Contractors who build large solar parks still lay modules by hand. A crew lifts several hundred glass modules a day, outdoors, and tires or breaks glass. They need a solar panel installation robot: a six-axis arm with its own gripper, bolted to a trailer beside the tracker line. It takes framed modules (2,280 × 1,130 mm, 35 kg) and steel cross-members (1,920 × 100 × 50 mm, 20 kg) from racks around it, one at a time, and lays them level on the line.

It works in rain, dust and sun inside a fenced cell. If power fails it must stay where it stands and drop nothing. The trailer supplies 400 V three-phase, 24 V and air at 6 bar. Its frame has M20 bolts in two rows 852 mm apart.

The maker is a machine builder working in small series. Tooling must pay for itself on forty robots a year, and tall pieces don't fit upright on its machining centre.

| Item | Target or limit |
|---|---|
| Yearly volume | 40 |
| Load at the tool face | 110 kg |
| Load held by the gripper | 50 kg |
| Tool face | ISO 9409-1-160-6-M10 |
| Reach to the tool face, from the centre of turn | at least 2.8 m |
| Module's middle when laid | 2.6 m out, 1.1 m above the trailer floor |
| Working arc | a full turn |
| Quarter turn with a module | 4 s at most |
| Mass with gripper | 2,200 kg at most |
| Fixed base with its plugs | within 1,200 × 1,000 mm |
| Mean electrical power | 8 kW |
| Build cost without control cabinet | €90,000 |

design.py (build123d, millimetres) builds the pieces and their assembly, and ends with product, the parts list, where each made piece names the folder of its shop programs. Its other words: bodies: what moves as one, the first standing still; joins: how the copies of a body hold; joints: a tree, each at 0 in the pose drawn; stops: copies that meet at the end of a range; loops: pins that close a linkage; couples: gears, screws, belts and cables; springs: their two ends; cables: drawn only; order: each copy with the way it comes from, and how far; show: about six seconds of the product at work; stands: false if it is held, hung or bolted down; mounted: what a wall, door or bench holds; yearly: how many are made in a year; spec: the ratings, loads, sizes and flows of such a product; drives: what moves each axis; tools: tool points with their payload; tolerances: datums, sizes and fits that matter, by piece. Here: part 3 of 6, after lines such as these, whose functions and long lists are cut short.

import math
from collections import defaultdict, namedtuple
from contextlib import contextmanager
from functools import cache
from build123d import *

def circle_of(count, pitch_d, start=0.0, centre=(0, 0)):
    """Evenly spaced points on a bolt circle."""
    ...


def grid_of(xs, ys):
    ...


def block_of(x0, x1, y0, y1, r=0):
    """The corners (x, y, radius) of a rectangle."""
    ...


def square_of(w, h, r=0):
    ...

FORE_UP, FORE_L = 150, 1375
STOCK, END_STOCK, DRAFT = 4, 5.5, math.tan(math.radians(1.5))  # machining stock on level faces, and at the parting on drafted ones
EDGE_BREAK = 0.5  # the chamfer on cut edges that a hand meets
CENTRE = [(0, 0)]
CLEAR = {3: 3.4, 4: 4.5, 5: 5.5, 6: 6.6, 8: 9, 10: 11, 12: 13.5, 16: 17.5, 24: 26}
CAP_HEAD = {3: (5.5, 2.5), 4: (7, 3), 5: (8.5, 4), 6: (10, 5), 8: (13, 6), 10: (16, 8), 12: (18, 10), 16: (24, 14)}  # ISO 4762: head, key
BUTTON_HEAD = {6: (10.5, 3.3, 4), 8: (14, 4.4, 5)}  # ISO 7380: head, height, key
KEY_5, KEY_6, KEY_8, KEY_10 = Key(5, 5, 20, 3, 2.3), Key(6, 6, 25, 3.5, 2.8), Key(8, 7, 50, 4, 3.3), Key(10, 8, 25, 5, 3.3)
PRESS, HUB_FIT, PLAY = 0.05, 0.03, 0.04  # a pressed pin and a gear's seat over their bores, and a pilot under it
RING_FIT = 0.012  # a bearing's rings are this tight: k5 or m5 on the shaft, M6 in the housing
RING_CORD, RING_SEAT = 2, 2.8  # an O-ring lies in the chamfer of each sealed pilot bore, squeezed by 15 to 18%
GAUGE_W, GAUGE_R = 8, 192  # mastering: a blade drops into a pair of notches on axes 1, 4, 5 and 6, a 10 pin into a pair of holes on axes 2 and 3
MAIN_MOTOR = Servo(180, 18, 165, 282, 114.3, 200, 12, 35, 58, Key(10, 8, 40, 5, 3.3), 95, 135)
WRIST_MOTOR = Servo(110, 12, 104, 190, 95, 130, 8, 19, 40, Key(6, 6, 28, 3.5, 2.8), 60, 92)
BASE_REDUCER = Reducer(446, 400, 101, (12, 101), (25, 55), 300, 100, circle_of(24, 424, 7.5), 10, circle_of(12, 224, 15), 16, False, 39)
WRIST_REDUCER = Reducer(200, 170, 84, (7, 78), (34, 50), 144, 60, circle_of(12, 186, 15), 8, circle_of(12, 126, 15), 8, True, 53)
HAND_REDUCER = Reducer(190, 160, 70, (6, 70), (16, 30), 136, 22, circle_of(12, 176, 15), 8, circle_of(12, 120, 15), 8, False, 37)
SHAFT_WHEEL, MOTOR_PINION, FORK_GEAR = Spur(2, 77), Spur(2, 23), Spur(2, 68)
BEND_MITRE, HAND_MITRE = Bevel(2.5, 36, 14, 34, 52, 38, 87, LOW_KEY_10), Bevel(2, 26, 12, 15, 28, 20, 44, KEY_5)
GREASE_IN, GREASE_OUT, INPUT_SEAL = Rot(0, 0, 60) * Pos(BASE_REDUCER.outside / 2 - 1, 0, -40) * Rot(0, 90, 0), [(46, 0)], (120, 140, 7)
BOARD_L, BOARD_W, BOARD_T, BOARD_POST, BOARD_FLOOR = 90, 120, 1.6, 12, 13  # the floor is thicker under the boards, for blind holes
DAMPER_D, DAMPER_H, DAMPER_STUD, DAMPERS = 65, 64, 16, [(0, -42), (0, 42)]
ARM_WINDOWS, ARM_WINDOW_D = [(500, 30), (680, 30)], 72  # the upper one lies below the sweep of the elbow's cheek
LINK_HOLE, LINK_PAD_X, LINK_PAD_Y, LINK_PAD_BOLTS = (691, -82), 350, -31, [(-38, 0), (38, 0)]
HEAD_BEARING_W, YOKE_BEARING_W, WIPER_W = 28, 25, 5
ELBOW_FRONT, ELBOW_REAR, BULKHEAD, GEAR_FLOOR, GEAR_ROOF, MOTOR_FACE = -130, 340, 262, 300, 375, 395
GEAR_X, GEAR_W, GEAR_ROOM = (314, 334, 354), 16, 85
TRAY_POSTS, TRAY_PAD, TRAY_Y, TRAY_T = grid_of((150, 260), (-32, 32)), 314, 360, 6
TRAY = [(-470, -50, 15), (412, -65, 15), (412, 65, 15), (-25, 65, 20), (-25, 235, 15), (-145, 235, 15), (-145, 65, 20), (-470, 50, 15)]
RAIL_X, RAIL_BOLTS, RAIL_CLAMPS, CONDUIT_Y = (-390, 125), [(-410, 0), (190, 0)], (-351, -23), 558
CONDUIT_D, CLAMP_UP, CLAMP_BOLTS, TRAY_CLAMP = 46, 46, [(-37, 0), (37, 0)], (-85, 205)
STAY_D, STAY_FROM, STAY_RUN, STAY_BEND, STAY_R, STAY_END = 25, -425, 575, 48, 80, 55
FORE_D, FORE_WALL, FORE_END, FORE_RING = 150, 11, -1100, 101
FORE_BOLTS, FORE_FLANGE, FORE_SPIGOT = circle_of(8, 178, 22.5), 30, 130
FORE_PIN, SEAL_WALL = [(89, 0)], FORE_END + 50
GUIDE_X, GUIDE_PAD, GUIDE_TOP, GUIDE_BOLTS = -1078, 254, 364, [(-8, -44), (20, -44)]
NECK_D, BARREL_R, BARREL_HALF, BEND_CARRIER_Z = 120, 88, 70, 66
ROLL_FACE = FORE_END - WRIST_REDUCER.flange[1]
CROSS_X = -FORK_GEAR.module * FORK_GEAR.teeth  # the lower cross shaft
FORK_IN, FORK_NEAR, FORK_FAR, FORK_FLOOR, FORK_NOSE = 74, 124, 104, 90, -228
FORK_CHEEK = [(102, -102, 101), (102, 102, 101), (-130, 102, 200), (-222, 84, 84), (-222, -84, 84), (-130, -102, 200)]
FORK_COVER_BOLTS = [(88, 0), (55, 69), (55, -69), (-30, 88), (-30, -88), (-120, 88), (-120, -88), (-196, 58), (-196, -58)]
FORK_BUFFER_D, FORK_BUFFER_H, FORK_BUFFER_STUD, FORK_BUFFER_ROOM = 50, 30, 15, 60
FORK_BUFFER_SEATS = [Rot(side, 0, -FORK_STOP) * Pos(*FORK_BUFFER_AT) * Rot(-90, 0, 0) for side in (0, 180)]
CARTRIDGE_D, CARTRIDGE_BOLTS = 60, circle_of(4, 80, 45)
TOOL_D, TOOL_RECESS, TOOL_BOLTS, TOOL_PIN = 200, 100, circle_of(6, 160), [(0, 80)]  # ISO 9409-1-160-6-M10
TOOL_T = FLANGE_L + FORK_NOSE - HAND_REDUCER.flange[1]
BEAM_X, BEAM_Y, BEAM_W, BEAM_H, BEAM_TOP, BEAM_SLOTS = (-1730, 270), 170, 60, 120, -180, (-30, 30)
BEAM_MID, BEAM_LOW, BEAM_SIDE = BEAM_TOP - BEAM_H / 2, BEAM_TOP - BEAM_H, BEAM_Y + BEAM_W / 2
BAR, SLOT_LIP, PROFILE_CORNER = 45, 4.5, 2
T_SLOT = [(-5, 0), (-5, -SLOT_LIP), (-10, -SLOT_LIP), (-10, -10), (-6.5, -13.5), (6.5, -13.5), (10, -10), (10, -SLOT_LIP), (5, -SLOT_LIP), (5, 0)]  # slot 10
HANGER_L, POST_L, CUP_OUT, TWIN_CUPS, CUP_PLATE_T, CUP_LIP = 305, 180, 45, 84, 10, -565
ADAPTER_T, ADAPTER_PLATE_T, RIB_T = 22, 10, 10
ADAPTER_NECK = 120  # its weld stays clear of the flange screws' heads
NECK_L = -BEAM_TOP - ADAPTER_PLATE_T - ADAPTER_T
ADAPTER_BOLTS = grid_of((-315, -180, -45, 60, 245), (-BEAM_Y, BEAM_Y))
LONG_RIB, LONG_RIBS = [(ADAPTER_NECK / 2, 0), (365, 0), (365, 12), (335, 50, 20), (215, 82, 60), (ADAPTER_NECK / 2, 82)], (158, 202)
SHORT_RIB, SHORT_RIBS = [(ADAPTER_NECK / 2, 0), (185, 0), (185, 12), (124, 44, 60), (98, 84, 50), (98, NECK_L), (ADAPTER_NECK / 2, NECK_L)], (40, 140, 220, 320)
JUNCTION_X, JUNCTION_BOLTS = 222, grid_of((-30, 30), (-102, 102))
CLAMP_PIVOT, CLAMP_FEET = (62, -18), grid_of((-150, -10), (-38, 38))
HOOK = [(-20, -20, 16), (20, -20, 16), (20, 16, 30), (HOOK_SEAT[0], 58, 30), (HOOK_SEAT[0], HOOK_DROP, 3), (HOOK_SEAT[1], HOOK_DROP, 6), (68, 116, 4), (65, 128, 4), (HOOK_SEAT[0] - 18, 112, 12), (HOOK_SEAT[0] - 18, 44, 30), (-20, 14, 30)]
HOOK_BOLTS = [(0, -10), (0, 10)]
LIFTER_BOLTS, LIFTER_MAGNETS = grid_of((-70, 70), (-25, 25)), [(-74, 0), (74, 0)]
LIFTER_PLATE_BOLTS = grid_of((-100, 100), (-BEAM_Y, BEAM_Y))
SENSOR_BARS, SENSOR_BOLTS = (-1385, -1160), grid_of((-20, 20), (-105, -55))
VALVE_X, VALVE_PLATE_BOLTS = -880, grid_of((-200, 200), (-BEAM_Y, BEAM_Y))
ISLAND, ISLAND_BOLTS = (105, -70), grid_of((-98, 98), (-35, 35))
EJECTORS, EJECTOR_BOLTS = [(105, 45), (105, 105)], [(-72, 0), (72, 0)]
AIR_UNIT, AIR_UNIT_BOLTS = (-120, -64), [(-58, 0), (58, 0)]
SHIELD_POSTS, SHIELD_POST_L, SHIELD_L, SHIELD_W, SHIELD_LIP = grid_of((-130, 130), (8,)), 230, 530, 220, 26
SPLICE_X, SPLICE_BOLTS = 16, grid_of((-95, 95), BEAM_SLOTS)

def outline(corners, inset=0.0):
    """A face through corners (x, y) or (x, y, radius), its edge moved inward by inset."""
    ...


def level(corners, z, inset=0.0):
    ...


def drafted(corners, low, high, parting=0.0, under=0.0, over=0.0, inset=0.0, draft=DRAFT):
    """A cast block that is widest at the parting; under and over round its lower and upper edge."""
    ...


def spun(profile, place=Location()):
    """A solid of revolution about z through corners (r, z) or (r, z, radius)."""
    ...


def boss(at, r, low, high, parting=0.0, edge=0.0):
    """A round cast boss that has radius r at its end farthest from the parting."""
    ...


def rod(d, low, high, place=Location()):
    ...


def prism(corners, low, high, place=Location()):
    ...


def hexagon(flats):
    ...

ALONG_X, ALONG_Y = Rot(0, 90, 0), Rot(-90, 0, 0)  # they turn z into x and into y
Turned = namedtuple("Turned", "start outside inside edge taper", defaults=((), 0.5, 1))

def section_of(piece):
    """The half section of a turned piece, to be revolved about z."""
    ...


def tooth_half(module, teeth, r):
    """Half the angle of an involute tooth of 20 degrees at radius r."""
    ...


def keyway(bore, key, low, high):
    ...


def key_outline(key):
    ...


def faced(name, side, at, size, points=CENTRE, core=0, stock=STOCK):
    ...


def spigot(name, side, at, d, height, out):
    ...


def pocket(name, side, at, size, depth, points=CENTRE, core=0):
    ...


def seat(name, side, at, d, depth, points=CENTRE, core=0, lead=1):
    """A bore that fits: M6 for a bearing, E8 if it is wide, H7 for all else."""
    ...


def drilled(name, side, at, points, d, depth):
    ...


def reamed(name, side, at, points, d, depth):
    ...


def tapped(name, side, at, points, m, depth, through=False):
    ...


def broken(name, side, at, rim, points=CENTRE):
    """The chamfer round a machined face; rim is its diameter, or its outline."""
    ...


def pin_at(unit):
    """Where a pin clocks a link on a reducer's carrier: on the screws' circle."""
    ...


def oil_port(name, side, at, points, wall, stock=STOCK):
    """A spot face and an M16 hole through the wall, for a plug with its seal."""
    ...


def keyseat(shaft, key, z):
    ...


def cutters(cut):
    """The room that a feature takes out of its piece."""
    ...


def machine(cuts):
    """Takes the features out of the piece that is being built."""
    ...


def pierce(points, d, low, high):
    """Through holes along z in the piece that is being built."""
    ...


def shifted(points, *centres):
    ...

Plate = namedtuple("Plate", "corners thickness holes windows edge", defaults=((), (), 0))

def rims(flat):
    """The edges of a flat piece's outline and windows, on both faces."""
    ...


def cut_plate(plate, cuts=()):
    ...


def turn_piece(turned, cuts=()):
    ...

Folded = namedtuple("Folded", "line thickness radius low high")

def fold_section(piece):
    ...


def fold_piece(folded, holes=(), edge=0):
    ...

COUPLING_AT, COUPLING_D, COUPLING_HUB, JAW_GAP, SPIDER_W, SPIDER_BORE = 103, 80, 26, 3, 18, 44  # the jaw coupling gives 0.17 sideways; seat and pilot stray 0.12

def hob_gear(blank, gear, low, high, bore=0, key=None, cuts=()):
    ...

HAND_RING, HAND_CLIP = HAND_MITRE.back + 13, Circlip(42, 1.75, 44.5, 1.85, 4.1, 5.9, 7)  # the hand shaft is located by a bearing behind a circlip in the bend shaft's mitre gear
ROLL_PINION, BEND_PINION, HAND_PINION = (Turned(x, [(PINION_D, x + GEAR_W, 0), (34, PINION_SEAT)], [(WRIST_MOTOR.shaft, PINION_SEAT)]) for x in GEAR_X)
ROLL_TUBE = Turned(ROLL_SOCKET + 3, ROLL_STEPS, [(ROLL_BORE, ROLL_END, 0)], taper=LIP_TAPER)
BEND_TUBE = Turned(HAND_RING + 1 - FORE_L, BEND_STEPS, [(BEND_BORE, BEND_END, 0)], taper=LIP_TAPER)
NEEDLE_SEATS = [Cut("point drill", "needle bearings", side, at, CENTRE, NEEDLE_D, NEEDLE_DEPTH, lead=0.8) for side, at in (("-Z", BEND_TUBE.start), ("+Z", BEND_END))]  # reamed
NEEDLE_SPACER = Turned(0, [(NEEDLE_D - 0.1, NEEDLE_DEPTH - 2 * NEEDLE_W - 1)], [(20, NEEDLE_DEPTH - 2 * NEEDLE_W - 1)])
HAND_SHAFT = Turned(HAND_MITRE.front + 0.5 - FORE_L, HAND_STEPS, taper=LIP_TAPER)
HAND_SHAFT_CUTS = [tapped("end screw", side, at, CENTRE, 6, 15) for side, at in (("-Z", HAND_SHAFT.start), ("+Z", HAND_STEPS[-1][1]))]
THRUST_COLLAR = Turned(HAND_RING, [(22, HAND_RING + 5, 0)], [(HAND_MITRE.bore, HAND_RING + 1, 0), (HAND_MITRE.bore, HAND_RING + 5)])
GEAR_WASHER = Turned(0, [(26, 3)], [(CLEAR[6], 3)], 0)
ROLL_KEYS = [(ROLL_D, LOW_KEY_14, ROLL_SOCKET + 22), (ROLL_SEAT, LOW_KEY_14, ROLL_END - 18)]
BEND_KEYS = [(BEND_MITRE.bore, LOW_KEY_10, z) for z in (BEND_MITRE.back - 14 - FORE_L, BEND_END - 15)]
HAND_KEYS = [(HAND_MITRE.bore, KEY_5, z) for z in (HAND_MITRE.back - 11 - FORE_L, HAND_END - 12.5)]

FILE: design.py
def make_hand_pinion():
    return hob_gear(HAND_PINION, MOTOR_PINION, GEAR_X[2], GEAR_X[2] + GEAR_W, WRIST_MOTOR.shaft, WRIST_MOTOR.key)


def make_roll_tube():
    return turn_piece(ROLL_TUBE, [keyseat(*k) for k in ROLL_KEYS])


def make_bend_tube():
    return turn_piece(BEND_TUBE, NEEDLE_SEATS + [keyseat(*k) for k in BEND_KEYS])


def make_hand_shaft():
    return turn_piece(HAND_SHAFT, HAND_SHAFT_CUTS + [keyseat(*k) for k in HAND_KEYS])


def make_needle_spacer():
    return turn_piece(NEEDLE_SPACER)


def make_thrust_collar():
    return turn_piece(THRUST_COLLAR)


def make_gear_washer():
    return turn_piece(GEAR_WASHER)


# ---------------------------------------------------------------- forearm and wrist

FORE_SEAT = ELBOW_FRONT - FORE_FLANGE
FORE_POCKETS = sorted({round(min(abs(x), abs(y)), 3) * way for x, y in FORE_BOLTS for way in (1, -1)})
FOREARM_CUTS = [
    faced("rear end", "+X", ELBOW_FRONT + 6, 224, core=104, stock=END_STOCK),
    spigot("spigot", "+X", ELBOW_FRONT + 6, FORE_SPIGOT - 0.2, 6, 224),
    faced("front end", "-X", FORE_END, 270, core=156, stock=END_STOCK),
    seat("reducer pilot", "-X", FORE_END, WRIST_REDUCER.pilot, 30, core=156, lead=RING_SEAT),
    seat("shaft seal", "-X", SEAL_WALL, 85, 10, core=75),
    tapped("reducer screws", "-X", FORE_END, WRIST_REDUCER.case_holes, 8, 18),
    *[pocket("screw pockets", way + axis, float(way + "104"), (76, 31, 5), 32.5, [(FORE_SEAT - 38, v) for v in FORE_POCKETS]) for axis in "YZ" for way in "+-"],
    drilled("flange screws", "+X", ELBOW_FRONT, FORE_BOLTS, CLEAR[12], FORE_FLANGE),
    reamed("elbow pin", "+X", ELBOW_FRONT, [(y, -x) for x, y in FORE_PIN], 10, 12),
    faced("guide land", "+Y", GUIDE_PAD - FORE_UP, (90, 150, 10), [(GUIDE_X + 6, 0)], stock=5),
    tapped("guide screws", "+Y", GUIDE_PAD - FORE_UP, shifted(GUIDE_BOLTS, (GUIDE_X, 0)), 8, 13),
    *oil_port("oil drain", "-Y", -FORE_RING - 8, [(FORE_END + 32, 0)], 34),
    *oil_port("oil filler", "-Z", 2 - FORE_RING, [(FORE_END + 32, 0)], 24),
    pocket("gauge notch", "-Y", -FORE_RING - 11, (20, GAUGE_W, 3), 7, [(FORE_END + 5, 0)]),
]


@cache
def forearm_pattern():
    with BuildPart() as form:
        r, front, rear = FORE_D / 2, FORE_END - END_STOCK, ELBOW_FRONT + 6 + END_STOCK
        add(spun([(0, front - 3), (FORE_RING, front - 3), (FORE_RING, FORE_END + 47, 8), (r, FORE_END + 67, 25), (r, -222, 90), (102, -172, 14), (102, rear + 3), (0, rear + 3)], ALONG_X))
        add(drafted(block_of(front, rear, -130, 130), -110, 110), mode=Mode.INTERSECT)
        add(drafted(block_of(FORE_END + 2, GUIDE_X + 38, 40, GUIDE_PAD - FORE_UP + 5, 6), -60, 24, under=4, over=4))
        add(drafted(block_of(FORE_END + 1, FORE_END + 48, -FORE_RING - 10, -80, 4), -18, 18, under=3, over=3))  # lug for drain and gauge
    return form.part

@cache
def forearm_core():
    r = FORE_D / 2 - FORE_WALL
    return spun([(0, FORE_END - 103), (78, FORE_END - 100), (78, FORE_END + 40, 6), (r, SEAL_WALL, 6), (37.5, SEAL_WALL), (37.5, SEAL_WALL + 14), (r, SEAL_WALL + 14, 8), (r, -270, 60), (52, -230, 60), (52, -20), (0, -17)], ALONG_X)


def make_forearm():
    with BuildPart() as forearm:
        add(forearm_pattern())
        add(forearm_core(), mode=Mode.SUBTRACT)
        machine(FOREARM_CUTS)
    return forearm.part


NECK_END = FORE_L + ROLL_FACE
WRIST_CAP = -76
BARREL_FLAT = 62  # the barrel is flat inside round both bores on the forearm's line
WRIST_HOUSING_CUTS = [
    faced("far face", "-Z", -BARREL_HALF, 190, core=100),
    seat("reducer register", "-Z", -BARREL_HALF, WRIST_REDUCER.carrier, BARREL_HALF - BEND_CARRIER_Z, core=100),
    pocket("gauge notch", "-Z", -NECK_D / 2, (24, GAUGE_W, 3), 4, [(116, 0)]),
    tapped("bend reducer screws", "-Z", -BEND_CARRIER_Z, WRIST_REDUCER.carrier_holes, 8, 18, through=True),
    reamed("bend reducer pin", "-Z", -BEND_CARRIER_Z, pin_at(WRIST_REDUCER), 10, 11),
    faced("near face", "+Z", BARREL_HALF, 190, core=68),
    seat("shaft seal", "+Z", BARREL_HALF, 80, 8, core=68, lead=0.5),
    seat("bearing 61812", "+Z", BARREL_HALF - 8, 78, 10, core=68, lead=0.5),
    faced("neck", "+X", NECK_END + 5, 176, core=70, stock=END_STOCK),
    seat("reducer register", "+X", NECK_END + 5, WRIST_REDUCER.carrier, 5, core=70),
    pocket("gauge notch", "+X", NECK_END + 5, (16, GAUGE_W, 3), 12, [(-84, 0)]),
    tapped("roll reducer screws", "+X", NECK_END, WRIST_REDUCER.carrier_holes, 8, 18),
    reamed("roll reducer pin", "+X", NECK_END, [(y, -x) for x, y in pin_at(WRIST_REDUCER)], 10, 14),
    faced("cap land", "-X", WRIST_CAP, 96, core=54, stock=14),
    seat("end cap", "-X", WRIST_CAP, 80, 22, core=54),
    seat("bearing 6007", "-X", BARREL_FLAT, 62, BEND_MITRE.back + 14 - BARREL_FLAT, core=54, lead=0.9),
    *[cut for side, way in (("+Y", 1), ("-Y", -1)) for cut in oil_port("oil plug", side, way * (NECK_D / 2 - 5), [(77, 0)], 26, stock=9)],  # sunk, out of the fork's way
]


@cache
def wrist_housing_pattern():
    with BuildPart() as form:
        add(boss((0, 0), BARREL_R - 1, -BARREL_HALF - STOCK, BARREL_HALF + STOCK, edge=8))
        add(spun([(0, 0), (NECK_D / 2, 0), (NECK_D / 2, NECK_END - 50, 40), (79, NECK_END - 26, 10), (79, NECK_END + 14), (0, NECK_END + 14)], ALONG_X))
        add(drafted(block_of(-100, NECK_END + 5 + END_STOCK, -100, 100), -90, 90), mode=Mode.INTERSECT)
    return form.part


@cache
def wrist_housing_core():
    with BuildPart() as core:
        add(spun([(0, -120), (50, -120), (52, -48), (70, -48, 5), (70, 49, 5), (36, 49), (34, 120), (0, 120)]))
        split(bisect_by=Plane.YZ.offset(-BARREL_FLAT), keep=Keep.TOP)
        split(bisect_by=Plane.YZ.offset(BARREL_FLAT), keep=Keep.BOTTOM)
        add(spun([(0, -141), (27, -140), (27, 108), (46, 114, 6), (46, NECK_END - 50, 10), (35, NECK_END - 30, 10), (35, 300), (0, 302)], ALONG_X))
    return core.part


def make_wrist_housing():
    with BuildPart() as housing:
        add(wrist_housing_pattern())
        add(wrist_housing_core(), mode=Mode.SUBTRACT)
        machine(WRIST_HOUSING_CUTS)
    return housing.part


CROSS_SHAFTS = [(0, 0), (CROSS_X, 0)]
BEND_SEAT = BEND_CARRIER_Z + WRIST_REDUCER.flange[0]
GEAR_POCKET = block_of(CROSS_X - 75, 75, -75, 75, 74)
WRIST_FORK_CUTS = [
    faced("cover land", "+Z", FORK_NEAR, (350, 226, 12), [(-62, 0)]),
    faced("cartridge lands", "+Z", FORK_FLOOR, 104, CROSS_SHAFTS, core=48, stock=3),
    seat("upper cartridge", "+Z", FORK_FLOOR, CARTRIDGE_D, FORK_FLOOR - FORK_IN + 1, core=48),
    seat("lower cartridge", "+Z", FORK_FLOOR, CARTRIDGE_D, 52, CROSS_SHAFTS[1:], core=48),
    tapped("upper cartridge screws", "+Z", FORK_FLOOR, CARTRIDGE_BOLTS, 6, FORK_FLOOR - FORK_IN, through=True),
    tapped("lower cartridge screws", "+Z", FORK_FLOOR, shifted(CARTRIDGE_BOLTS, CROSS_SHAFTS[1]), 6, 15),
    tapped("cover screws", "+Z", FORK_NEAR, FORK_COVER_BOLTS, 6, 14),
    faced("reducer land", "-Z", -BEND_SEAT, WRIST_REDUCER.outside + 16, core=158),
    seat("reducer pilot", "-Z", -BEND_SEAT, WRIST_REDUCER.pilot, BEND_SEAT - FORK_IN + 1, core=158),
    pocket("gauge notch", "-Z", -BEND_SEAT, (16, GAUGE_W, 3), 12, [(109, 0)]),
    pocket("gauge notch", "-Z", -FORK_FAR, (24, GAUGE_W, 3), 5, [(-214, 0)]),
    tapped("bend reducer screws", "-Z", -BEND_SEAT, WRIST_REDUCER.case_holes, 8, BEND_SEAT - FORK_IN, through=True),
    faced("nose", "-X", FORK_NOSE, 214, core=148, stock=END_STOCK),
    seat("reducer pilot", "-X", FORK_NOSE, HAND_REDUCER.pilot, 42, core=72, lead=RING_SEAT),
    tapped("hand reducer screws", "-X", FORK_NOSE, HAND_REDUCER.case_holes, 8, 18),
    *[cut for side, way in (("+Y", 1), ("-Y", -1)) for cut in (
        *oil_port("oil plug", side, way * 96, [(-181, 0)], 14),
        drilled("oil way", side, way * 96, [(-181, 0)], 14, 62))],
]
FORK_BUFFER_HOLE = tapped("buffers", "+Z", 0, CENTRE, 10, FORK_BUFFER_STUD + 2)  # square to its seat


@cache
def wrist_fork_pattern():
    with BuildPart() as form:
        add(drafted(FORK_CHEEK, -FORK_FAR, FORK_NEAR + STOCK, under=3, inset=-3))
        add(spun([(0, FORK_NOSE - 10), (98, FORK_NOSE - 10), (99, -130), (0, -130)], ALONG_X) & drafted(block_of(FORK_NOSE - END_STOCK, 0, -120, 120), -110, 110))
        add(drafted(block_of(-182, -112, -66, 66, 20), -FORK_FAR - 1, -FORK_IN - 14, -FORK_FAR - 1, over=4), mode=Mode.SUBTRACT)
        add(drafted([(-178, -62, 12), (-150, -62, 12), (-116, -30, 12), (-116, 30, 12), (-150, 62, 12), (-178, 62, 12)], -FORK_FAR, -54, -FORK_FAR, over=5), mode=Mode.SUBTRACT)
        add(drafted(GEAR_POCKET, FORK_FLOOR + 3, FORK_NEAR + 10, FORK_NEAR + 10, under=4), mode=Mode.SUBTRACT)
    return form.part


@cache
def wrist_fork_core():
    with BuildPart() as core:
        add(drafted([(160, -160, 10), (160, 160, 10), (-166, 160, 10), (-166, 100, 10), (-97, 36, 20), (-97, -36, 20), (-166, -100, 10), (-166, -160, 10)], -FORK_IN, FORK_IN))
        add(boss((0, 0), 79, -150, -10, -10))
        add([boss(at, 23, 10, 150, 10) for at in CROSS_SHAFTS])
        add(spun([(0, -293), (74, -290), (74, -190), (36, -184), (36, -150), (0, -150)], ALONG_X))
        add(boss(CROSS_SHAFTS[1], 31.5, -39, 41, edge=3))
        add([rod(FORK_BUFFER_ROOM, 0, FORK_BUFFER_H, place) for place in FORK_BUFFER_SEATS])
    return core.part


def make_wrist_fork():
    with BuildPart() as fork:
        add(wrist_fork_pattern())
        add(wrist_fork_core(), mode=Mode.SUBTRACT)
        machine(WRIST_FORK_CUTS)
        add([hole.moved(place) for hole in cutters(FORK_BUFFER_HOLE) for place in FORK_BUFFER_SEATS], mode=Mode.SUBTRACT)
    return fork.part


FORK_COVER_T, FORK_COVER_SEAT, FORK_PLUGS = 19, 5, [(-194, 0), (56, 0)]
FORK_COVER_CUTS = [
    pocket("screw heads", "+Z", FORK_COVER_T, 12, FORK_COVER_T - FORK_COVER_SEAT, FORK_COVER_BOLTS),
    *oil_port("oil plugs", "+Z", FORK_COVER_T - 2, FORK_PLUGS, FORK_COVER_T + 1, stock=2),
    faced("joint face", "-Z", 0, (350, 226, 12), [(-62, 0)], stock=3),
    pocket("gear room", "-Z", 0, (150 - CROSS_X, 150, 74), 4, [(CROSS_X / 2, 0)]),
    drilled("screws", "-Z", 0, FORK_COVER_BOLTS, CLEAR[6], FORK_COVER_SEAT),
]


@cache
def fork_cover_pattern():
    with BuildPart() as form:
        add(drafted(FORK_CHEEK, -3, 11, -3, over=5))
        panel = [(94, -94, 93), (94, 94, 93), (-110, 94, 100), (-172, 84, 34), (-172, -84, 34), (-110, -94, 100)]
        loft([level(panel, 10), level(panel, FORK_COVER_T, 16)], ruled=True)
        fillet(form.faces().sort_by(Axis.Z)[-1].edges(), 14)
        add(boss(FORK_PLUGS[0], 16, 8, FORK_COVER_T, edge=2))
    return form.part


def make_fork_cover():
    with BuildPart() as cover:
        add(fork_cover_pattern())
        machine(FORK_COVER_CUTS)
    return cover.part


# Inside the wrist
BEND_COVER_H, HEAD_SINK = 53, 8.5
BEND_COVER = Turned(0, [(WRIST_REDUCER.outside + 8, BEND_COVER_H)], [(WRIST_REDUCER.pilot, BEND_COVER_H - 12, RING_SEAT), (0, BEND_COVER_H)], 1)
BEND_COVER_CUTS = [
    pocket("screw heads", "+Z", BEND_COVER_H, 14, HEAD_SINK, WRIST_REDUCER.case_holes),
    drilled("screws", "+Z", BEND_COVER_H - HEAD_SINK, WRIST_REDUCER.case_holes, CLEAR[8], BEND_COVER_H - HEAD_SINK),
    tapped("oil plugs", "+Z", BEND_COVER_H, circle_of(2, 126), 16, 12, through=True),
]
CARTRIDGE = Turned(HAND_MITRE.back, [(CARTRIDGE_D - 0.03, FORK_FLOOR), (96, FORK_FLOOR + 8)], [(42 - RING_FIT, FORK_FLOOR), (37, FORK_FLOOR + 8)])
CARTRIDGE_CUTS = [drilled("screws", "+Z", FORK_FLOOR + 8, CARTRIDGE_BOLTS, CLEAR[6], 8)]
FORK_GEAR_Z, FORK_GEAR_BORE = (106, 120), 19
CROSS_SHAFT = Turned(HAND_MITRE.front + 1, [(HAND_MITRE.bore + HUB_FIT, HAND_MITRE.back), (20 + RING_FIT, HAND_MITRE.back + 12), (25, FORK_FLOOR - 12), (20 + RING_FIT, FORK_FLOOR), (FORK_GEAR_BORE + HUB_FIT, FORK_GEAR_Z[1] - 0.5)])
CROSS_KEYS = [(HAND_MITRE.bore, KEY_5, HAND_MITRE.back - 11), (FORK_GEAR_BORE, KEY_6, FORK_FLOOR + 14)]
CROSS_SHAFT_CUTS = [tapped("end screw", "+Z", FORK_GEAR_Z[1] - 0.5, CENTRE, 6, 15), *[keyseat(*k) for k in CROSS_KEYS]]
FORK_GEAR_BLANK = Turned(FORK_FLOOR, [(33, FORK_GEAR_Z[0]), (FORK_GEAR.module * (FORK_GEAR.teeth + 2), FORK_GEAR_Z[1], 0)], [(FORK_GEAR_BORE, FORK_GEAR_Z[1])])
TOOL_FLANGE = Turned(0, [(TOOL_D, TOOL_T + 3)], [(TOOL_RECESS, 8), (0, TOOL_T), (HAND_REDUCER.carrier, TOOL_T + 3)], 1)
TOOL_FLANGE_CUTS = [
    pocket("screw heads", "-Z", 0, 14, HEAD_SINK, HAND_REDUCER.carrier_holes),
    pocket("gauge notch", "-Z", 0, (GAUGE_W, 16, 3), 10, [(0, TOOL_D / 2 + 3)]),
    drilled("reducer screws", "-Z", HEAD_SINK, HAND_REDUCER.carrier_holes, CLEAR[8], TOOL_T - HEAD_SINK),
    tapped("tool screws", "-Z", 0, TOOL_BOLTS, 10, 16),
    reamed("tool pin", "-Z", 0, TOOL_PIN, 10, 14),
    reamed("reducer pin", "+Z", TOOL_T, pin_at(HAND_REDUCER), 10, 14),
]


def make_bend_cover():
    return turn_piece(BEND_COVER, BEND_COVER_CUTS)


def make_cartridge():
    return turn_piece(CARTRIDGE, CARTRIDGE_CUTS)


def make_cross_shaft():
    return turn_piece(CROSS_SHAFT, CROSS_SHAFT_CUTS)


def make_fork_gear():
    return hob_gear(FORK_GEAR_BLANK, FORK_GEAR, *FORK_GEAR_Z, FORK_GEAR_BORE, KEY_6)


def make_tool_flange():
    return turn_piece(TOOL_FLANGE, TOOL_FLANGE_CUTS)


# ---------------------------------------------------------------- dress pack

TRAY_PLATE = Plate(TRAY, TRAY_T, [(TRAY_POSTS, CLEAR[10])], edge=EDGE_BREAK)
TRAY_COVER_BOLTS = grid_of((225, 383), (-57, 57))
TRAY_COVER = Folded([(-65, 1), (-44, 1), (-44, 41), (44, 41), (44, 1), (65, 1)], 2, 2.5, 210, 398)
TRAY_COVER_HOLES = [drilled("screws", "+Y", 2, [(y, x) for x, y in TRAY_COVER_BOLTS], CLEAR[6], 2)]
TRAY_CUTS = [tapped("rail and cover screws", "+Z", TRAY_T, RAIL_BOLTS + TRAY_COVER_BOLTS, 6, TRAY_T, through=True), tapped("clamp screws", "+Z", TRAY_T, shifted(CLAMP_BOLTS, TRAY_CLAMP), 6, TRAY_T, through=True)]
TRAY_POST = Turned(0, [(32, TRAY_Y - TRAY_PAD)], [(CLEAR[10], TRAY_Y - TRAY_PAD)])
GUIDE_WEB = -(STAY_D + TRAY_T) / 2
GUIDE_BRACKET = Folded([(-62, GUIDE_PAD + TRAY_T / 2), (GUIDE_WEB, GUIDE_PAD + TRAY_T / 2), (GUIDE_WEB, GUIDE_TOP - TRAY_T / 2), (42, GUIDE_TOP - TRAY_T / 2)], TRAY_T, 6, -48, 48)
GUIDE_CLAMP = 20
GUIDE_BRACKET_HOLES = [drilled("forearm screws", "+Y", GUIDE_PAD + TRAY_T, [(z, -x) for x, z in GUIDE_BOLTS], CLEAR[8], TRAY_T)]
GUIDE_BRACKET_CUTS = [tapped("clamp screws", "+Y", GUIDE_TOP, [(GUIDE_CLAMP, x) for x, _ in CLAMP_BOLTS], 6, TRAY_T, through=True)]
STAY_WALL = 2


def make_tray():
    return cut_plate(TRAY_PLATE, TRAY_CUTS)


def make_tray_cover():
    return fold_piece(TRAY_COVER, TRAY_COVER_HOLES)


def make_tray_post():
    return turn_piece(TRAY_POST)


def make_guide_bracket():
    return fold_piece(GUIDE_BRACKET, GUIDE_BRACKET_HOLES + GUIDE_BRACKET_CUTS)


def make_stay():
    with BuildPart() as stay:
        with BuildLine() as path:
            run = Line((0, 0), (-STAY_RUN, 0))
            bend = JernArc(run @ 1, run % 1, STAY_R, STAY_BEND)
            Line(bend @ 1, bend @ 1 + (bend % 1) * STAY_END)
        with BuildSketch(Plane.YZ):
            Circle(STAY_D / 2)
            Circle(STAY_D / 2 - STAY_WALL, mode=Mode.SUBTRACT)
        sweep(path=path.wire())
    return stay.part


HOSE_ARM_RISE, HOSE_ARM_L, HOSE_ARM_KNEE, HOSE_CLAMP_AT = 45, 225, -168, 172
HOSE_ARM_BOLTS = [(-136, -13), (-136, 13)]
HOSE_ARM_TIP = circle_of(1, 2 * HOSE_ARM_L, 180 - HOSE_ARM_RISE, (HOSE_ARM_KNEE, TRAY_T / 2))[0]
HOSE_ARM = Folded([HOSE_ARM_TIP, (HOSE_ARM_KNEE, TRAY_T / 2), (-118, TRAY_T / 2)], TRAY_T, 6, -27, 27)
HOSE_CLAMP = Pos(HOSE_ARM_KNEE, TRAY_T / 2) * Rot(0, 0, -HOSE_ARM_RISE) * Pos(-HOSE_CLAMP_AT, TRAY_T / 2) * ALONG_Y
HOSE_ARM_HOLES = [drilled("adapter screws", "+Y", TRAY_T, HOSE_ARM_BOLTS, CLEAR[8], TRAY_T)]


def make_hose_arm():
    with BuildPart() as arm:
        extrude(fold_section(HOSE_ARM), HOSE_ARM.high - HOSE_ARM.low)
        machine(HOSE_ARM_HOLES)
        add([rod(6, -TRAY_T, 0, HOSE_CLAMP * Pos(*p)) for p in CLAMP_BOLTS], mode=Mode.SUBTRACT)
    return arm.part


# ---------------------------------------------------------------- gripper

ADAPTER_FLANGE = [(100, -100, 99), (100, 100, 99), (-48, 100, 99), (-118, 28, 30), (-156, 28, 10), (-156, -28, 10), (-118, -28, 30), (-48, -100, 99)]
ADAPTER_SPIGOT = 5
ADAPTER_FLANGE_CUTS = [  # ISO 9409-1-160-6-M10
    pocket("bore", "+Z", ADAPTER_SPIGOT, 86, ADAPTER_SPIGOT + ADAPTER_T + 0.5),
    drilled("flange screws", "+Z", 0, TOOL_BOLTS, CLEAR[10], ADAPTER_T),
    reamed("pin", "+Z", 0, TOOL_PIN, 10, 13),
    tapped("hose arm screws", "+Z", 0, HOSE_ARM_BOLTS, 8, ADAPTER_T, through=True),
]
ADAPTER_TUBE = Turned(0, [(ADAPTER_NECK, NECK_L)], [(ADAPTER_NECK - 20, NECK_L)], 0)
ADAPTER_PLATE = Plate(block_of(-350, 285, -BEAM_SIDE + 5, BEAM_SIDE - 5, 15), ADAPTER_PLATE_T, [(ADAPTER_BOLTS, CLEAR[8]), (CENTRE, 80), (TOOL_BOLTS, 22)], [[(-135, -22, 15), (-135, 22, 15), (-315, 92, 20), (-315, -92, 20)]], EDGE_BREAK)
ADAPTER_PLATE_CUTS = [tapped("junction box screws", "+Z", ADAPTER_PLATE_T, shifted(JUNCTION_BOLTS, (JUNCTION_X, 0)), 6, ADAPTER_PLATE_T, through=True)]
LONG_RIB_PLATE, SHORT_RIB_PLATE = Plate(LONG_RIB, RIB_T), Plate(SHORT_RIB, RIB_T)


def make_adapter_flange():
    with BuildPart() as flange:
        extrude(outline(ADAPTER_FLANGE), -ADAPTER_T)
        add(rod(TOOL_RECESS - 0.04, 0, ADAPTER_SPIGOT))
        chamfer(flange.faces().sort_by(Axis.Z)[-1].edges(), 1)
        machine(ADAPTER_FLANGE_CUTS)
    return flange.part


def make_adapter_tube():
    return turn_piece(ADAPTER_TUBE)


def make_adapter_plate():
    return cut_plate(ADAPTER_PLATE, ADAPTER_PLATE_CUTS)


def make_long_rib():
    return cut_plate(LONG_RIB_PLATE)


def make_short_rib():
    return cut_plate(SHORT_RIB_PLATE)


def slotted(w, h, side_slots):
    """The outline of a profile with a slot in each narrow face, and slots at side_slots in the others."""
    line = []
    for quarter in range(4):
        half, out, slots = (h / 2, w / 2, side_slots) if quarter % 2 else (w / 2, h / 2, (0,))
        face = [(PROFILE_CORNER - half, out), *[(at + x, out + y) for at in slots for x, y in T_SLOT], (half - PROFILE_CORNER, out)]
        for _ in range(quarter):
            face = [(y, -x) for x, y in face]
        line += face
    return line


def in_corners(void):
    return [[(a * x, b * y) for x, y in void] for a, b in grid_of((-1, 1), (-1, 1))]


Profile = namedtuple("Profile", "line voids")
BEAM_VOID = [(x * a, y * b) for a, b, way in ((1, 1, 1), (-1, 1, -1), (-1, -1, 1), (1, -1, -1)) for x, y in [(28.2, 18.2), (19.2, 18.2), (14.7, 22.8), (14.7, 37.2), (15.5, 40), (9, 46.5), (7.2, 44.7)][::way]]
BEAM_PROFILE = Profile(slotted(BEAM_W, BEAM_H, BEAM_SLOTS), [BEAM_VOID] + in_corners([(11.8, 49.2), (10.5, 47.8), (17, 41.3), (19.2, 41.8), (28.2, 41.8), (28.2, 57.2), (27.2, 58.2), (11.8, 58.2)]))
BAR_PROFILE = Profile(slotted(BAR, BAR, (0,)), [circle_of(24, 10.2)] + in_corners([(11.5, 11.5), (21, 11.5), (21, 19.8), (19.8, 21), (11.5, 21)]))
HANGER_BOLTS = [(0, HANGER_L - BEAM_H / 2 + z) for z in BEAM_SLOTS]
CUP_HANGER_CUTS = [drilled("beam screws", "+Y", BAR / 2, HANGER_BOLTS, CLEAR[8], BAR), tapped("plate screw", "-Z", 0, CENTRE, 12, 28)]
CROSS_BAR_CUTS = [drilled("beam screws", "+Y", BAR / 2, [(0, BEAM_SIDE + way * BEAM_Y) for way in (-1, 1)], CLEAR[8], BAR)]


def saw_profile(profile, length, cuts=(), edge=0):
    with BuildPart() as bar:
        extrude(Face(outline(profile.line).outer_wire(), [outline(void).outer_wire() for void in profile.voids]), length, (0, 0, 1))
        if edge:
            chamfer(rims(bar), edge)
        machine(cuts)
    return bar.part


def make_beam():
    return saw_profile(BEAM_PROFILE, BEAM_X[1] - BEAM_X[0], edge=EDGE_BREAK)


def make_cup_hanger():
    return saw_profile(BAR_PROFILE, HANGER_L, CUP_HANGER_CUTS)


def make_clamp_post():
    return saw_profile(BAR_PROFILE, POST_L)


def make_cross_bar():
    return saw_profile(BAR_PROFILE, 2 * BEAM_SIDE, CROSS_BAR_CUTS, EDGE_BREAK)


def four_legs(half, notch, waist):
    """A plate that reaches both beams with a leg at each corner."""
    quarter = [(half, BEAM_Y + 16, 8), (notch, BEAM_Y + 16, 8), (notch, waist, 20)]
    return [(a * x, b * y, r) for a, b, way in ((1, 1, 1), (-1, 1, -1), (-1, -1, 1), (1, -1, -1)) for x, y, r in quarter[::way]]


CUP_AT, TWIN_AT = [(0, CUP_OUT)], [(0, CUP_OUT), (TWIN_CUPS, CUP_OUT)]
CUP_PLATE = Plate(block_of(-BAR / 2, BAR / 2, -BAR / 2, CUP_OUT + 24, 6), CUP_PLATE_T, [(CENTRE, CLEAR[12])])
TWIN_CUP_PLATE = Plate([(-BAR / 2, -BAR / 2, 6), (BAR / 2, -BAR / 2, 6), (TWIN_CUPS + 24, CUP_OUT - 20, 6), (TWIN_CUPS + 24, CUP_OUT + 24, 6), (-BAR / 2, CUP_OUT + 24, 6)], CUP_PLATE_T, [(CENTRE, CLEAR[12])])
CUP_PLATE_CUTS, TWIN_CUP_PLATE_CUTS = ([tapped("plunger", "+Z", CUP_PLATE_T, at, 16, CUP_PLATE_T, through=True)] for at in (CUP_AT, TWIN_AT))
POST_BOLTS = [(0, -BEAM_Y), (0, BEAM_Y)]
CLAMP_PLATE = Plate([(24, -196, 8), (24, 196, 8), (-24, 196, 8), (-30, 52, 30), (-166, 52, 12), (-166, -52, 12), (-30, -52, 30), (-24, -196, 8)], 10, [(POST_BOLTS, CLEAR[8])], [block_of(-135, -30, -24, 24, 12)], EDGE_BREAK)
CLAMP_PLATE_CUTS = [tapped("clamp screws", "+Z", 10, CLAMP_FEET, 8, 10, through=True)]
CLAMP_HOOK = Plate(HOOK, 8)
CLAMP_HOOK_CUTS = [drilled("screws", "+Z", 8, HOOK_BOLTS, CLEAR[6], 8)]
LIFTER_PLATE = Plate(four_legs(115, 82, 42), 10, [(LIFTER_PLATE_BOLTS, CLEAR[8]), (LIFTER_BOLTS, CLEAR[8])], [square_of(104, 44, 15)], EDGE_BREAK)
MAGNET_BOLTS = [(-24, 0), (24, 0)]
MAGNET_BAR = Plate(square_of(200, 44, 12), 10, [(MAGNET_BOLTS + LIFTER_MAGNETS, CLEAR[8])])
SENSOR_TOP_BOLTS = [(-22, 0), (22, 0)]
SENSOR_PLATE = Plate(block_of(-36, 36, -125, 20, 8), 6, [(SENSOR_TOP_BOLTS, CLEAR[8]), (SENSOR_BOLTS, CLEAR[6])])
VALVE_PLATE = Plate(four_legs(218, 180, 130), 6, [(VALVE_PLATE_BOLTS, CLEAR[8]), (SHIELD_POSTS, CLEAR[6])], [block_of(-185, 10, 30, 112, 20), block_of(25, 185, -105, -35, 20), block_of(52, 158, 20, 112, 20), block_of(-160, -80, -105, -20, 20)], EDGE_BREAK)
VALVE_PLATE_CUTS = [tapped("valve screws", "+Z", 6, shifted(ISLAND_BOLTS, ISLAND) + shifted(EJECTOR_BOLTS, *EJECTORS) + shifted(AIR_UNIT_BOLTS, AIR_UNIT), 6, 6, through=True)]
SPLICE_PLATE = Plate(square_of(235, 106, 4), 6, [(SPLICE_BOLTS, CLEAR[8])])
SHIELD_POST = Turned(0, [(15, SHIELD_POST_L)], edge=0)
SHIELD_POST_CUTS = [tapped("screw", "+Z", SHIELD_POST_L, CENTRE, 6, 16), tapped("screw", "-Z", 0, CENTRE, 6, 16)]
SUN_SHIELD = Folded([(-SHIELD_W / 2, -SHIELD_LIP), (-SHIELD_W / 2, 1), (SHIELD_W / 2, 1), (SHIELD_W / 2, -SHIELD_LIP)], 2, 2.5, -SHIELD_L / 2, SHIELD_L / 2)
SUN_SHIELD_HOLES = [drilled("post screws", "+Y", 2, [(y, x) for x, y in SHIELD_POSTS], CLEAR[6], 2)]
SUN_SHIELD_CUTS = [broken("lips", "-Y", -SHIELD_LIP, square_of(SUN_SHIELD.thickness, SHIELD_L + 4), [(way * SHIELD_W / 2, 0) for way in (-1, 1)])]


def make_cup_plate():
    return cut_plate(CUP_PLATE, CUP_PLATE_CUTS)


def make_twin_cup_plate():
    return cut_plate(TWIN_CUP_PLATE, TWIN_CUP_PLATE_CUTS)


def make_clamp_plate():
    return cut_plate(CLAMP_PLATE, CLAMP_PLATE_CUTS)


def make_clamp_hook():
    return cut_plate(CLAMP_HOOK, CLAMP_HOOK_CUTS)


def make_lifter_plate():
    return cut_plate(LIFTER_PLATE)


def make_magnet_bar():
    return cut_plate(MAGNET_BAR)


def make_sensor_plate():
    return cut_plate(SENSOR_PLATE)


def make_valve_plate():
    return cut_plate(VALVE_PLATE, VALVE_PLATE_CUTS)


def make_splice_plate():
    return cut_plate(SPLICE_PLATE)


def make_shield_post():
    return turn_piece(SHIELD_POST, SHIELD_POST_CUTS)


def make_sun_shield():
    return fold_piece(SUN_SHIELD, SUN_SHIELD_HOLES + SUN_SHIELD_CUTS, EDGE_BREAK)


# ---------------------------------------------------------------- standard parts and bought units


def revolved(profile, *rooms):
    with BuildPart() as part:
        add(spun(profile))
        if rooms:
            add(list(rooms), mode=Mode.SUBTRACT)
    return part.part


def make_cap_screw(m, length):
    head, key = CAP_HEAD[m]
    return revolved([(0, -length), (m / 2 - 0.6, -length), (m / 2, 0.6 - length), (m / 2, 0), (head / 2, 0), (head / 2, 0.9 * m), (head / 2 - 0.1 * m, m), (0, m)], prism(hexagon(key), 0.45 * m, m))


def make_button_screw(m, length, collar=0):
    head, high, key = BUTTON_HEAD[m]
    rim = [(collar / 2, 0), (collar / 2, 1.4), (head / 2 - 0.5, 1.6)] if collar else [(head / 2, 0), (head / 2, 0.15 * high)]
    return revolved([(0, -length), (m / 2 - 0.6, -length), (m / 2, 0.6 - length), (m / 2, 0), *rim, (0.39 * head, 0.68 * high), (0.25 * head, high), (0, high)], prism(hexagon(key), 0.4 * high, high))


def make_hex_bolt(m, length, flats, high):
    with BuildPart() as bolt:
        extrude(outline(hexagon(flats)), high)
        add(spun([(0, -length), (m / 2 - 0.6, -length), (m / 2, 0.6 - length), (m / 2, 0), (0, 0)]))
    return bolt.part


def make_nut(m, flats, high):
    with BuildPart() as nut:
        extrude(outline(hexagon(flats)), high)
        pierce(CENTRE, m, 0, high)
    return nut.part


def make_slot_nut():
    with BuildPart() as nut:
        half = [(4.85, 3.5), (4.85, 0), (7.5, 0), (7.5, -5), (5, -7.5)]
        add(prism(half + [(-y, z) for y, z in half[::-1]], -11, 11, Plane.YZ.location))
        pierce(CENTRE, 8, -7.5, 3.5)
    return nut.part


def make_ring(bore, outside, width):
    return revolved(block_of(bore / 2, outside / 2, 0, width))


def make_tube_plug():
    return turn_piece(Turned(-12, [(STAY_D - 2 * STAY_WALL + 0.6, 0), (STAY_D - 1, 3)], edge=1))


def make_diamond_pin(d=10, length=24, shank=13.5):
    with BuildPart() as pin:
        add(make_dowel(d + 0.015, length))
        head = rod(d - 0.03, shank, length) & prism([(-0.36 * d, 0), (0, -0.65 * d), (0.36 * d, 0), (0, 0.65 * d)], shank, length)
        add(rod(d + 2, 0, shank) + head, mode=Mode.INTERSECT)
    return pin.part


def make_circlip(size):
    """DIN 472, as it lies in its groove; it thins toward the lugs."""
    r, t, gap = size.groove / 2, size.thickness, size.gap
    with BuildPart() as clip:
        add(rod(size.groove, 0, t))
        add(rod(size.groove - 1.6 * size.width, 0, t, Pos(0, -0.2 * size.width)) - prism(block_of(-1.2 * gap, 1.2 * gap, -r, size.lug - r, 2), 0, t), mode=Mode.SUBTRACT)
        extrude(outline(block_of(-gap / 2, gap / 2, -r, 0)), t, mode=Mode.SUBTRACT)
        pierce(grid_of((-0.85 * gap, 0.85 * gap), (0.6 * size.lug - r,)), 0.3 * gap, 0, t)
    return clip.part


def make_dowel(d, length):
    return turn_piece(Turned(0, [(d, length)], edge=1))


def make_threaded_rod(m, length):
    return turn_piece(Turned(-length, [(m, 0)]))


def make_key(key):
    return cut_plate(Plate(key_outline(key), key.h))


def make_o_ring(bore):
    with BuildPart() as ring:
        Torus((bore + RING_CORD) / 2, RING_CORD / 2)
    return ring.part


def make_shaft_seal(bore, outside, width):
    r, big = bore / 2, outside / 2 + 0.15
    return revolved([(r + 1.5, width), (r + 1.5, 0.45 * width), (r, 0.25 * width), (r + 1, 0.1 * width), (r + 3.5, 0.1 * width), (r + 3.5, width - 2), (big - 2, width - 2), (big - 2, 0), (big - 0.6, 0), (big, 1), (big, width)])


def make_end_cap(d, width):
    return revolved([(0, width), (0, width - 2), (d / 2 - 2, width - 2), (d / 2 - 2, 0), (d / 2 - 0.6, 0), (d / 2 + 0.15, 1), (d / 2 + 0.15, width)])


def make_grommet(holes=()):
    r = ARM_WINDOW_D / 2
    return revolved([(0, 4), (0, 0), (r - 5, 0), (r - 5, -16), (r - 1, -16), (r + 1, -13), (r + 1, 0), (r + 7, 0), (r + 5, 4)], *[rod(d, 0, 4, Pos(*at)) for at, d in holes])


def make_tube_liner():
    return revolved([(32, 40), (32, -8, 5), (38, -8, 0.8), (38, 0), (34.3, 0), (34.3, 38), (33.5, 40)])


def make_rod_wiper():
    return revolved([(11, 0), (13.6, 0), (14.15, 1), (14.15, WIPER_W), (12, WIPER_W), (10.6, WIPER_W + 2), (9.9, WIPER_W + 2), (11, 2)])


def make_breather():
    return boxed([(hexagon(22), 0, 7)], [(CENTRE, 6, -12, 14)], [rod(16, -12, 12), spun([(0, 11), (12, 11), (12, 20, 3), (0, 20)])])


def make_oil_plug():
    return revolved([(0, -12), (7.2, -12), (8, -11), (8, 0), (10.5, 0), (10.5, 3), (0, 3)], prism(hexagon(8), -4.5, 3))


GREASE_NIPPLE_D = 6  # thread, major diameter
GREASE_NIPPLE_DEEP = 5.5  # length of the thread
GREASE_NIPPLE_AF = 7  # hexagon, across flats
GREASE_NIPPLE_BODY = 3  # height of the hexagon
GREASE_NIPPLE_ANGLE = 0  # the head's lean from the thread's axis
GREASE_NIPPLE_Z = 3  # height at which the head's axis leaves the thread's
GREASE_NIPPLE_OUT = 0  # along the head's axis to its foot
GREASE_NIPPLE_HEAD = 6.5  # diameter of the head's bead, which the coupler grips

def make_grease_nipple_nipple():
    lean = math.radians(GREASE_NIPPLE_ANGLE)
    along = (math.sin(lean), 0, math.cos(lean))
    with BuildPart() as nipple:
        Cylinder(GREASE_NIPPLE_D / 2, GREASE_NIPPLE_DEEP, align=(Align.CENTER, Align.CENTER, Align.MAX))
        chamfer(nipple.edges().group_by(Axis.Z)[0], 0.6)
        with BuildSketch():
            RegularPolygon(GREASE_NIPPLE_AF / 2, 6, major_radius=False, rotation=30)  # a flat faces +x
        extrude(amount=GREASE_NIPPLE_BODY)
        with BuildSketch(Plane(origin=(0, 0, GREASE_NIPPLE_Z), x_dir=(along[2], 0, -along[0]), z_dir=(0, -1, 0))):  # half the head
            f = GREASE_NIPPLE_OUT
            Polygon((0, 0), (3, 0), (3, f), (2.45, f + 1.4), (2.45, f + 2.8), (GREASE_NIPPLE_HEAD / 2, f + 3.8), (GREASE_NIPPLE_HEAD / 2, f + 4.9), (1.6, f + 7.5), (0, f + 7.5), align=None)
        revolve(axis=Axis((0, 0, GREASE_NIPPLE_Z), along))
        with Locations(Plane(origin=(0, 0, GREASE_NIPPLE_Z), x_dir=(along[2], 0, -along[0]), z_dir=along).offset(GREASE_NIPPLE_OUT + 7.5)):
            Cylinder(1, 1, mode=Mode.SUBTRACT)
            with Locations((0, 0, -0.9)):
                Sphere(0.9)  # the ball that closes it
        with Locations((0, 0, -GREASE_NIPPLE_DEEP)):
            Cylinder(1.25, GREASE_NIPPLE_DEEP + GREASE_NIPPLE_Z, align=(Align.CENTER, Align.CENTER, Align.MIN), mode=Mode.SUBTRACT)
    return nipple.part


def make_relief_valve():
    return boxed([(hexagon(7), 0, 12)], [(CENTRE, 2.5, -5.5, 12)], [rod(6, -5.5, 0), spun([(0, 12), (3.5, 12), (3.5, 15, 1), (0, 15)])])


def make_lock_nut():
    return revolved([(27.5, 0), (33.5, 0), (37.5, 2.5), (37.5, 11), (27.5, 11)], *[prism(block_of(34.5, 40, -3.5, 3.5), 0, 11, Rot(0, 0, a)) for a in range(0, 360, 90)])


def make_buffer():
    """A hollow barrel on its shoulder screw."""
    r, h = DAMPER_D / 2, DAMPER_H
    barrel = [(r - 8, 0), (r + 3, h / 2, 52), (r - 8, h), (12, h), (r - 8, h / 2, 30), (12, 10), (0, 10)]
    return revolved([(0, -DAMPER_STUD), (6, -DAMPER_STUD), (6, 0), *barrel], prism(hexagon(8), 4, 10))


def make_link_buffer():
    with BuildPart() as block:
        extrude(outline(square_of(120, 44, 5)), 42)
        pierce(LINK_PAD_BOLTS, 16, 16, 42)
        pierce(LINK_PAD_BOLTS, CLEAR[8], 0, 16)
    return block.part


def make_fork_buffer():
    r, h = FORK_BUFFER_D / 2, FORK_BUFFER_H
    return revolved([(0, -FORK_BUFFER_STUD), (5, -FORK_BUFFER_STUD), (5, 0), (r, 0), (r, h, 2), (0, h)])


def make_board_post():
    with BuildPart() as post:
        extrude(outline(hexagon(5.5)), BOARD_POST)
        add(rod(3, -6, 0))
        pierce(CENTRE, 3, BOARD_POST - 7, BOARD_POST)
    return post.part


def make_inner_ring(bore, outside, width):
    r = bore / 2 + 0.14 * (outside - bore)
    return revolved([(bore / 2 + 0.3, 0), (r, 0), (r, 0.25 * width), (r - 0.04 * (outside - bore), width / 2), (r, 0.75 * width), (r, width), (bore / 2 + 0.3, width), (bore / 2, width - 0.3), (bore / 2, 0.3)])


def make_outer_ring(bore, outside, width):
    """With its balls, cage and seals as one band."""
    r, big = bore / 2 + 0.14 * (outside - bore) + 0.03, outside / 2 - 0.12 * (outside - bore)
    half = [(r, 0.25 * width), (r, 0.08 * width), (big, 0.08 * width), (big, 0), (outside / 2 - 0.3, 0), (outside / 2, 0.3)]
    return revolved([(r - 0.04 * (outside - bore), width / 2), *half, *[(x, width - z) for x, z in half[::-1]]])


def raceway(bore, outside, z):
    return outside / 2 - 0.22 * (outside - bore) + z * math.tan(math.radians(14))


def make_taper_cup(bore, outside, width):
    cup = 0.76 * width
    return revolved([(raceway(bore, outside, 0) + 0.03, 0), (outside / 2 - 0.6, 0), (outside / 2, 0.6), (outside / 2, cup), (raceway(bore, outside, cup) + 0.03, cup)])


def make_taper_cone(bore, outside, width):
    cup, rib = 0.76 * width, bore / 2 + 0.22 * (outside - bore)
    return revolved([(bore / 2, 0), (bore / 2 + 3, 0), (bore / 2 + 3, 2), (raceway(bore, outside, 1), 1), (raceway(bore, outside, cup - 1), cup - 1), (rib, cup), (rib, width), (bore / 2 + 0.6, width), (bore / 2, width - 0.6)])


def make_bevel_gear(gear, mate, rooms=()):
    """The apex is the origin, the hub points to +z, and a tooth stands on +x."""
    r, height = (g.module * g.teeth / 2 for g in (gear, mate))
    cone = math.hypot(r, height)
    s, c, toe = r / cone, height / cone, 1 - gear.face / cone
    flank = [(h, (r / c + h) * tooth_half(gear.module, gear.teeth / c, r / c + h)) for h in (gear.module * k for k in (-1.25, -0.3, 0.35, 1))]
    tooth = [Vector(r + h * c, way * half, height - h * s) for way in (-1, 1) for h, half in flank[::-way]]
    heels = [[p.rotate(Axis.Z, 360 * k / gear.teeth) for p in tooth] for k in range(gear.teeth)]
    rim, ends = [p for heel in heels for p in heel], [*heels, [p for heel in heels for p in (heel[0], heel[-1])]]
    sides = [*ends, *[[p * toe for p in end] for end in ends], *[[p, q, q * toe, p * toe] for p, q in zip(rim, rim[1:] + rim[:1])]]
    root_r, root_z = tooth[0].X, tooth[0].Z
    with BuildPart() as wheel:
        add(Solid(Shell([Face(Wire.make_polygon(side)) for side in sides])))
        add([spun([(0, root_z - 1), (root_r - 4, root_z - 1), (root_r - 4, root_z + 2), (root_r - 8, root_z + 6), (0, root_z + 6)]), rod(gear.hub, root_z - 1, gear.back)])
        add([rod(2 * toe * root_r - 5, 0, gear.front), rod(gear.bore, 0, gear.back), keyway(gear.bore, gear.key, 0, gear.back), *rooms], mode=Mode.SUBTRACT)
    return wheel.part


def make_bend_mitre_gear():
    bore = seat("bearing 6302", "-Z", BEND_MITRE.front, HAND_CLIP.bore, HAND_RING - BEND_MITRE.front, lead=0.5)
    return make_bevel_gear(BEND_MITRE, BEND_MITRE, [*cutters(bore), rod(HAND_CLIP.groove, HAND_MITRE.back - HAND_CLIP.slot, HAND_MITRE.back)])


def coupling_jaws(count, low, high):
    """Jaws of 24 degrees, evenly spaced."""
    corners = [circle_of(1, d, a)[0] for d, a in ((SPIDER_BORE + 10, -12), (COUPLING_D + 4, -12), (COUPLING_D + 4, 12), (SPIDER_BORE + 10, 12))]
    return [prism(corners, low, high, Rot(0, 0, 22.5 + 360 * k / count)) & rod(COUPLING_D, low, high) for k in range(count)]


def make_coupling_hub():
    with BuildPart() as hub:
        revolve(section_of(Turned(0, [(COUPLING_D, COUPLING_HUB, 0)], [(MAIN_MOTOR.shaft - HUB_FIT, COUPLING_HUB)])), Axis.Z)
        add(coupling_jaws(4, COUPLING_HUB, COUPLING_HUB + JAW_GAP + SPIDER_W))
        chamfer(hub.edges().group_by(Axis.Z)[-1], 1)
        add(keyway(MAIN_MOTOR.shaft, KEY_10, 0, COUPLING_HUB), mode=Mode.SUBTRACT)
    return hub.part


def make_coupling_spider():
    low = COUPLING_HUB + JAW_GAP
    with BuildPart() as spider:
        add(revolved(block_of(SPIDER_BORE / 2, COUPLING_D / 2 - 0.5, low, low + SPIDER_W), *coupling_jaws(8, low, low + SPIDER_W)))
        add([rod(6, COUPLING_HUB, low + SPIDER_W + JAW_GAP, Pos(*at)) for at in circle_of(4, COUPLING_D - 14, 45)])  # pips keep it midway between the hubs
    return spider.part


def motor_plugs(motor):
    """The power and the encoder socket, on the motor's -y side."""
    return [(way * 0.16 * motor.body, -motor.body / 2, motor.plate + (45 if motor is MAIN_MOTOR else 140)) for way in (-1, 1)]


def make_motor_housing(motor):
    half, flat = motor.body / 2, (motor.circle / 2 - motor.screw) * math.sqrt(2) - motor.body / 2
    octagon = [(a * x, b * y, 5) for a, b, pairs in ((1, 1, 1), (-1, 1, -1), (-1, -1, 1), (1, -1, -1)) for x, y in [(half, flat), (flat, half)][::pairs]]
    brake_at = motor.plate + motor.stack + 20
    with BuildPart() as housing:
        extrude(outline(square_of(motor.flange, motor.flange, 0.13 * motor.flange)), motor.plate)
        add([prism(octagon, motor.plate, brake_at - 1), rod(motor.body - 5, brake_at - 1, brake_at + 1), rod(motor.pilot, -4, 0)])
        extrude(level(octagon, brake_at + 1), motor.length - brake_at - 1)
        chamfer(housing.faces().sort_by(Axis.Z)[-1].edges(), 3)
        add([rod(0.17 * motor.body + 4, -22, 1, Pos(*p) * ALONG_Y) for p in motor_plugs(motor)])
        add([rod(motor.body - 14, motor.plate, motor.length - 6), rod(motor.shaft + 8.1, -4, motor.plate)], mode=Mode.SUBTRACT)
        pierce(circle_of(4, motor.circle, 45), CLEAR[motor.screw], 0, motor.plate)
    return housing.part


def make_motor_stator(motor):
    return revolved(block_of(motor.rotor / 2 + 0.6, motor.body / 2 - 7, motor.plate + 6, motor.plate + 6 + motor.stack))


def make_motor_brake(motor):
    return revolved(block_of(motor.shaft / 2 + 0.05, motor.body / 2 - 7, motor.plate + motor.stack + 14, motor.length - 44))


def make_motor_encoder(motor):
    return revolved(block_of(5.05, 28, motor.length - 44, motor.length - 14))


def make_motor_rotor(motor):
    r, key, stack = motor.shaft / 2, motor.key, motor.plate + 6
    steps = [(2 * r, -5), (2 * r + 8, motor.plate + 0.05), (2 * r + 18, stack), (motor.rotor, stack + motor.stack), (2 * r + 10, stack + motor.stack + 7.95), (2 * r, motor.length - 45), (10, motor.length - 16)]
    with BuildPart() as rotor:
        revolve(section_of(Turned(-motor.reach, steps, [(motor.screw, 20 - motor.reach), (0, motor.length - 16)])), Axis.Z)
        add(prism(key_outline(key), r - key.seat, r - key.seat + key.h, Pos(0, 0, key.length / 2 + 3 - motor.reach) * ALONG_X))
    return rotor.part


def reducer_race(unit, play):
    """The line between case and carrier: two angular-contact bearings, and the pin ring between them."""
    r, (front, rear) = unit.carrier / 2 + play, unit.case
    rear -= 0 if unit.through else 8
    step = (rear - front) / 8
    return [(r, -front - 1.5 * step), (r - step / 3, -front - 2.5 * step), (r - step / 3, -rear + 2.5 * step), (r, -rear + 1.5 * step)]


def make_reducer_case(unit):
    (front, rear), (near, far), r = unit.case, unit.flange, unit.carrier / 2 + 0.05
    back = [(r, -rear)] if unit.through else [(r, 7.95 - rear), (unit.bore / 2 + 10.05, 7.95 - rear), (unit.bore / 2 + 10.05, -rear)]
    pilot = (unit.pilot - PLAY) / 2
    skin = [(pilot - 1, -rear), (pilot, 1 - rear), (pilot, -far), (unit.outside / 2, -far), (unit.outside / 2, -near), (pilot, -near), (pilot, -front - 1), (pilot - 1, -front)]
    return revolved([(r, -front), *reducer_race(unit, 0.05), *back, *skin], *[rod(CLEAR[unit.case_screw], -far, -near, Pos(*p)) for p in unit.case_holes])


def make_base_reducer_case():
    with BuildPart() as case:
        add(make_reducer_case(BASE_REDUCER))
        add([rod(INPUT_SEAL[1], -BASE_REDUCER.length, INPUT_SEAL[2] - BASE_REDUCER.length), rod(12, 0, 2, GREASE_IN), rod(6, -8, 0, GREASE_IN), rod(4, -80, 0, GREASE_IN)], mode=Mode.SUBTRACT)
    return case.part


BEND_BACK = WRIST_REDUCER.length + 6
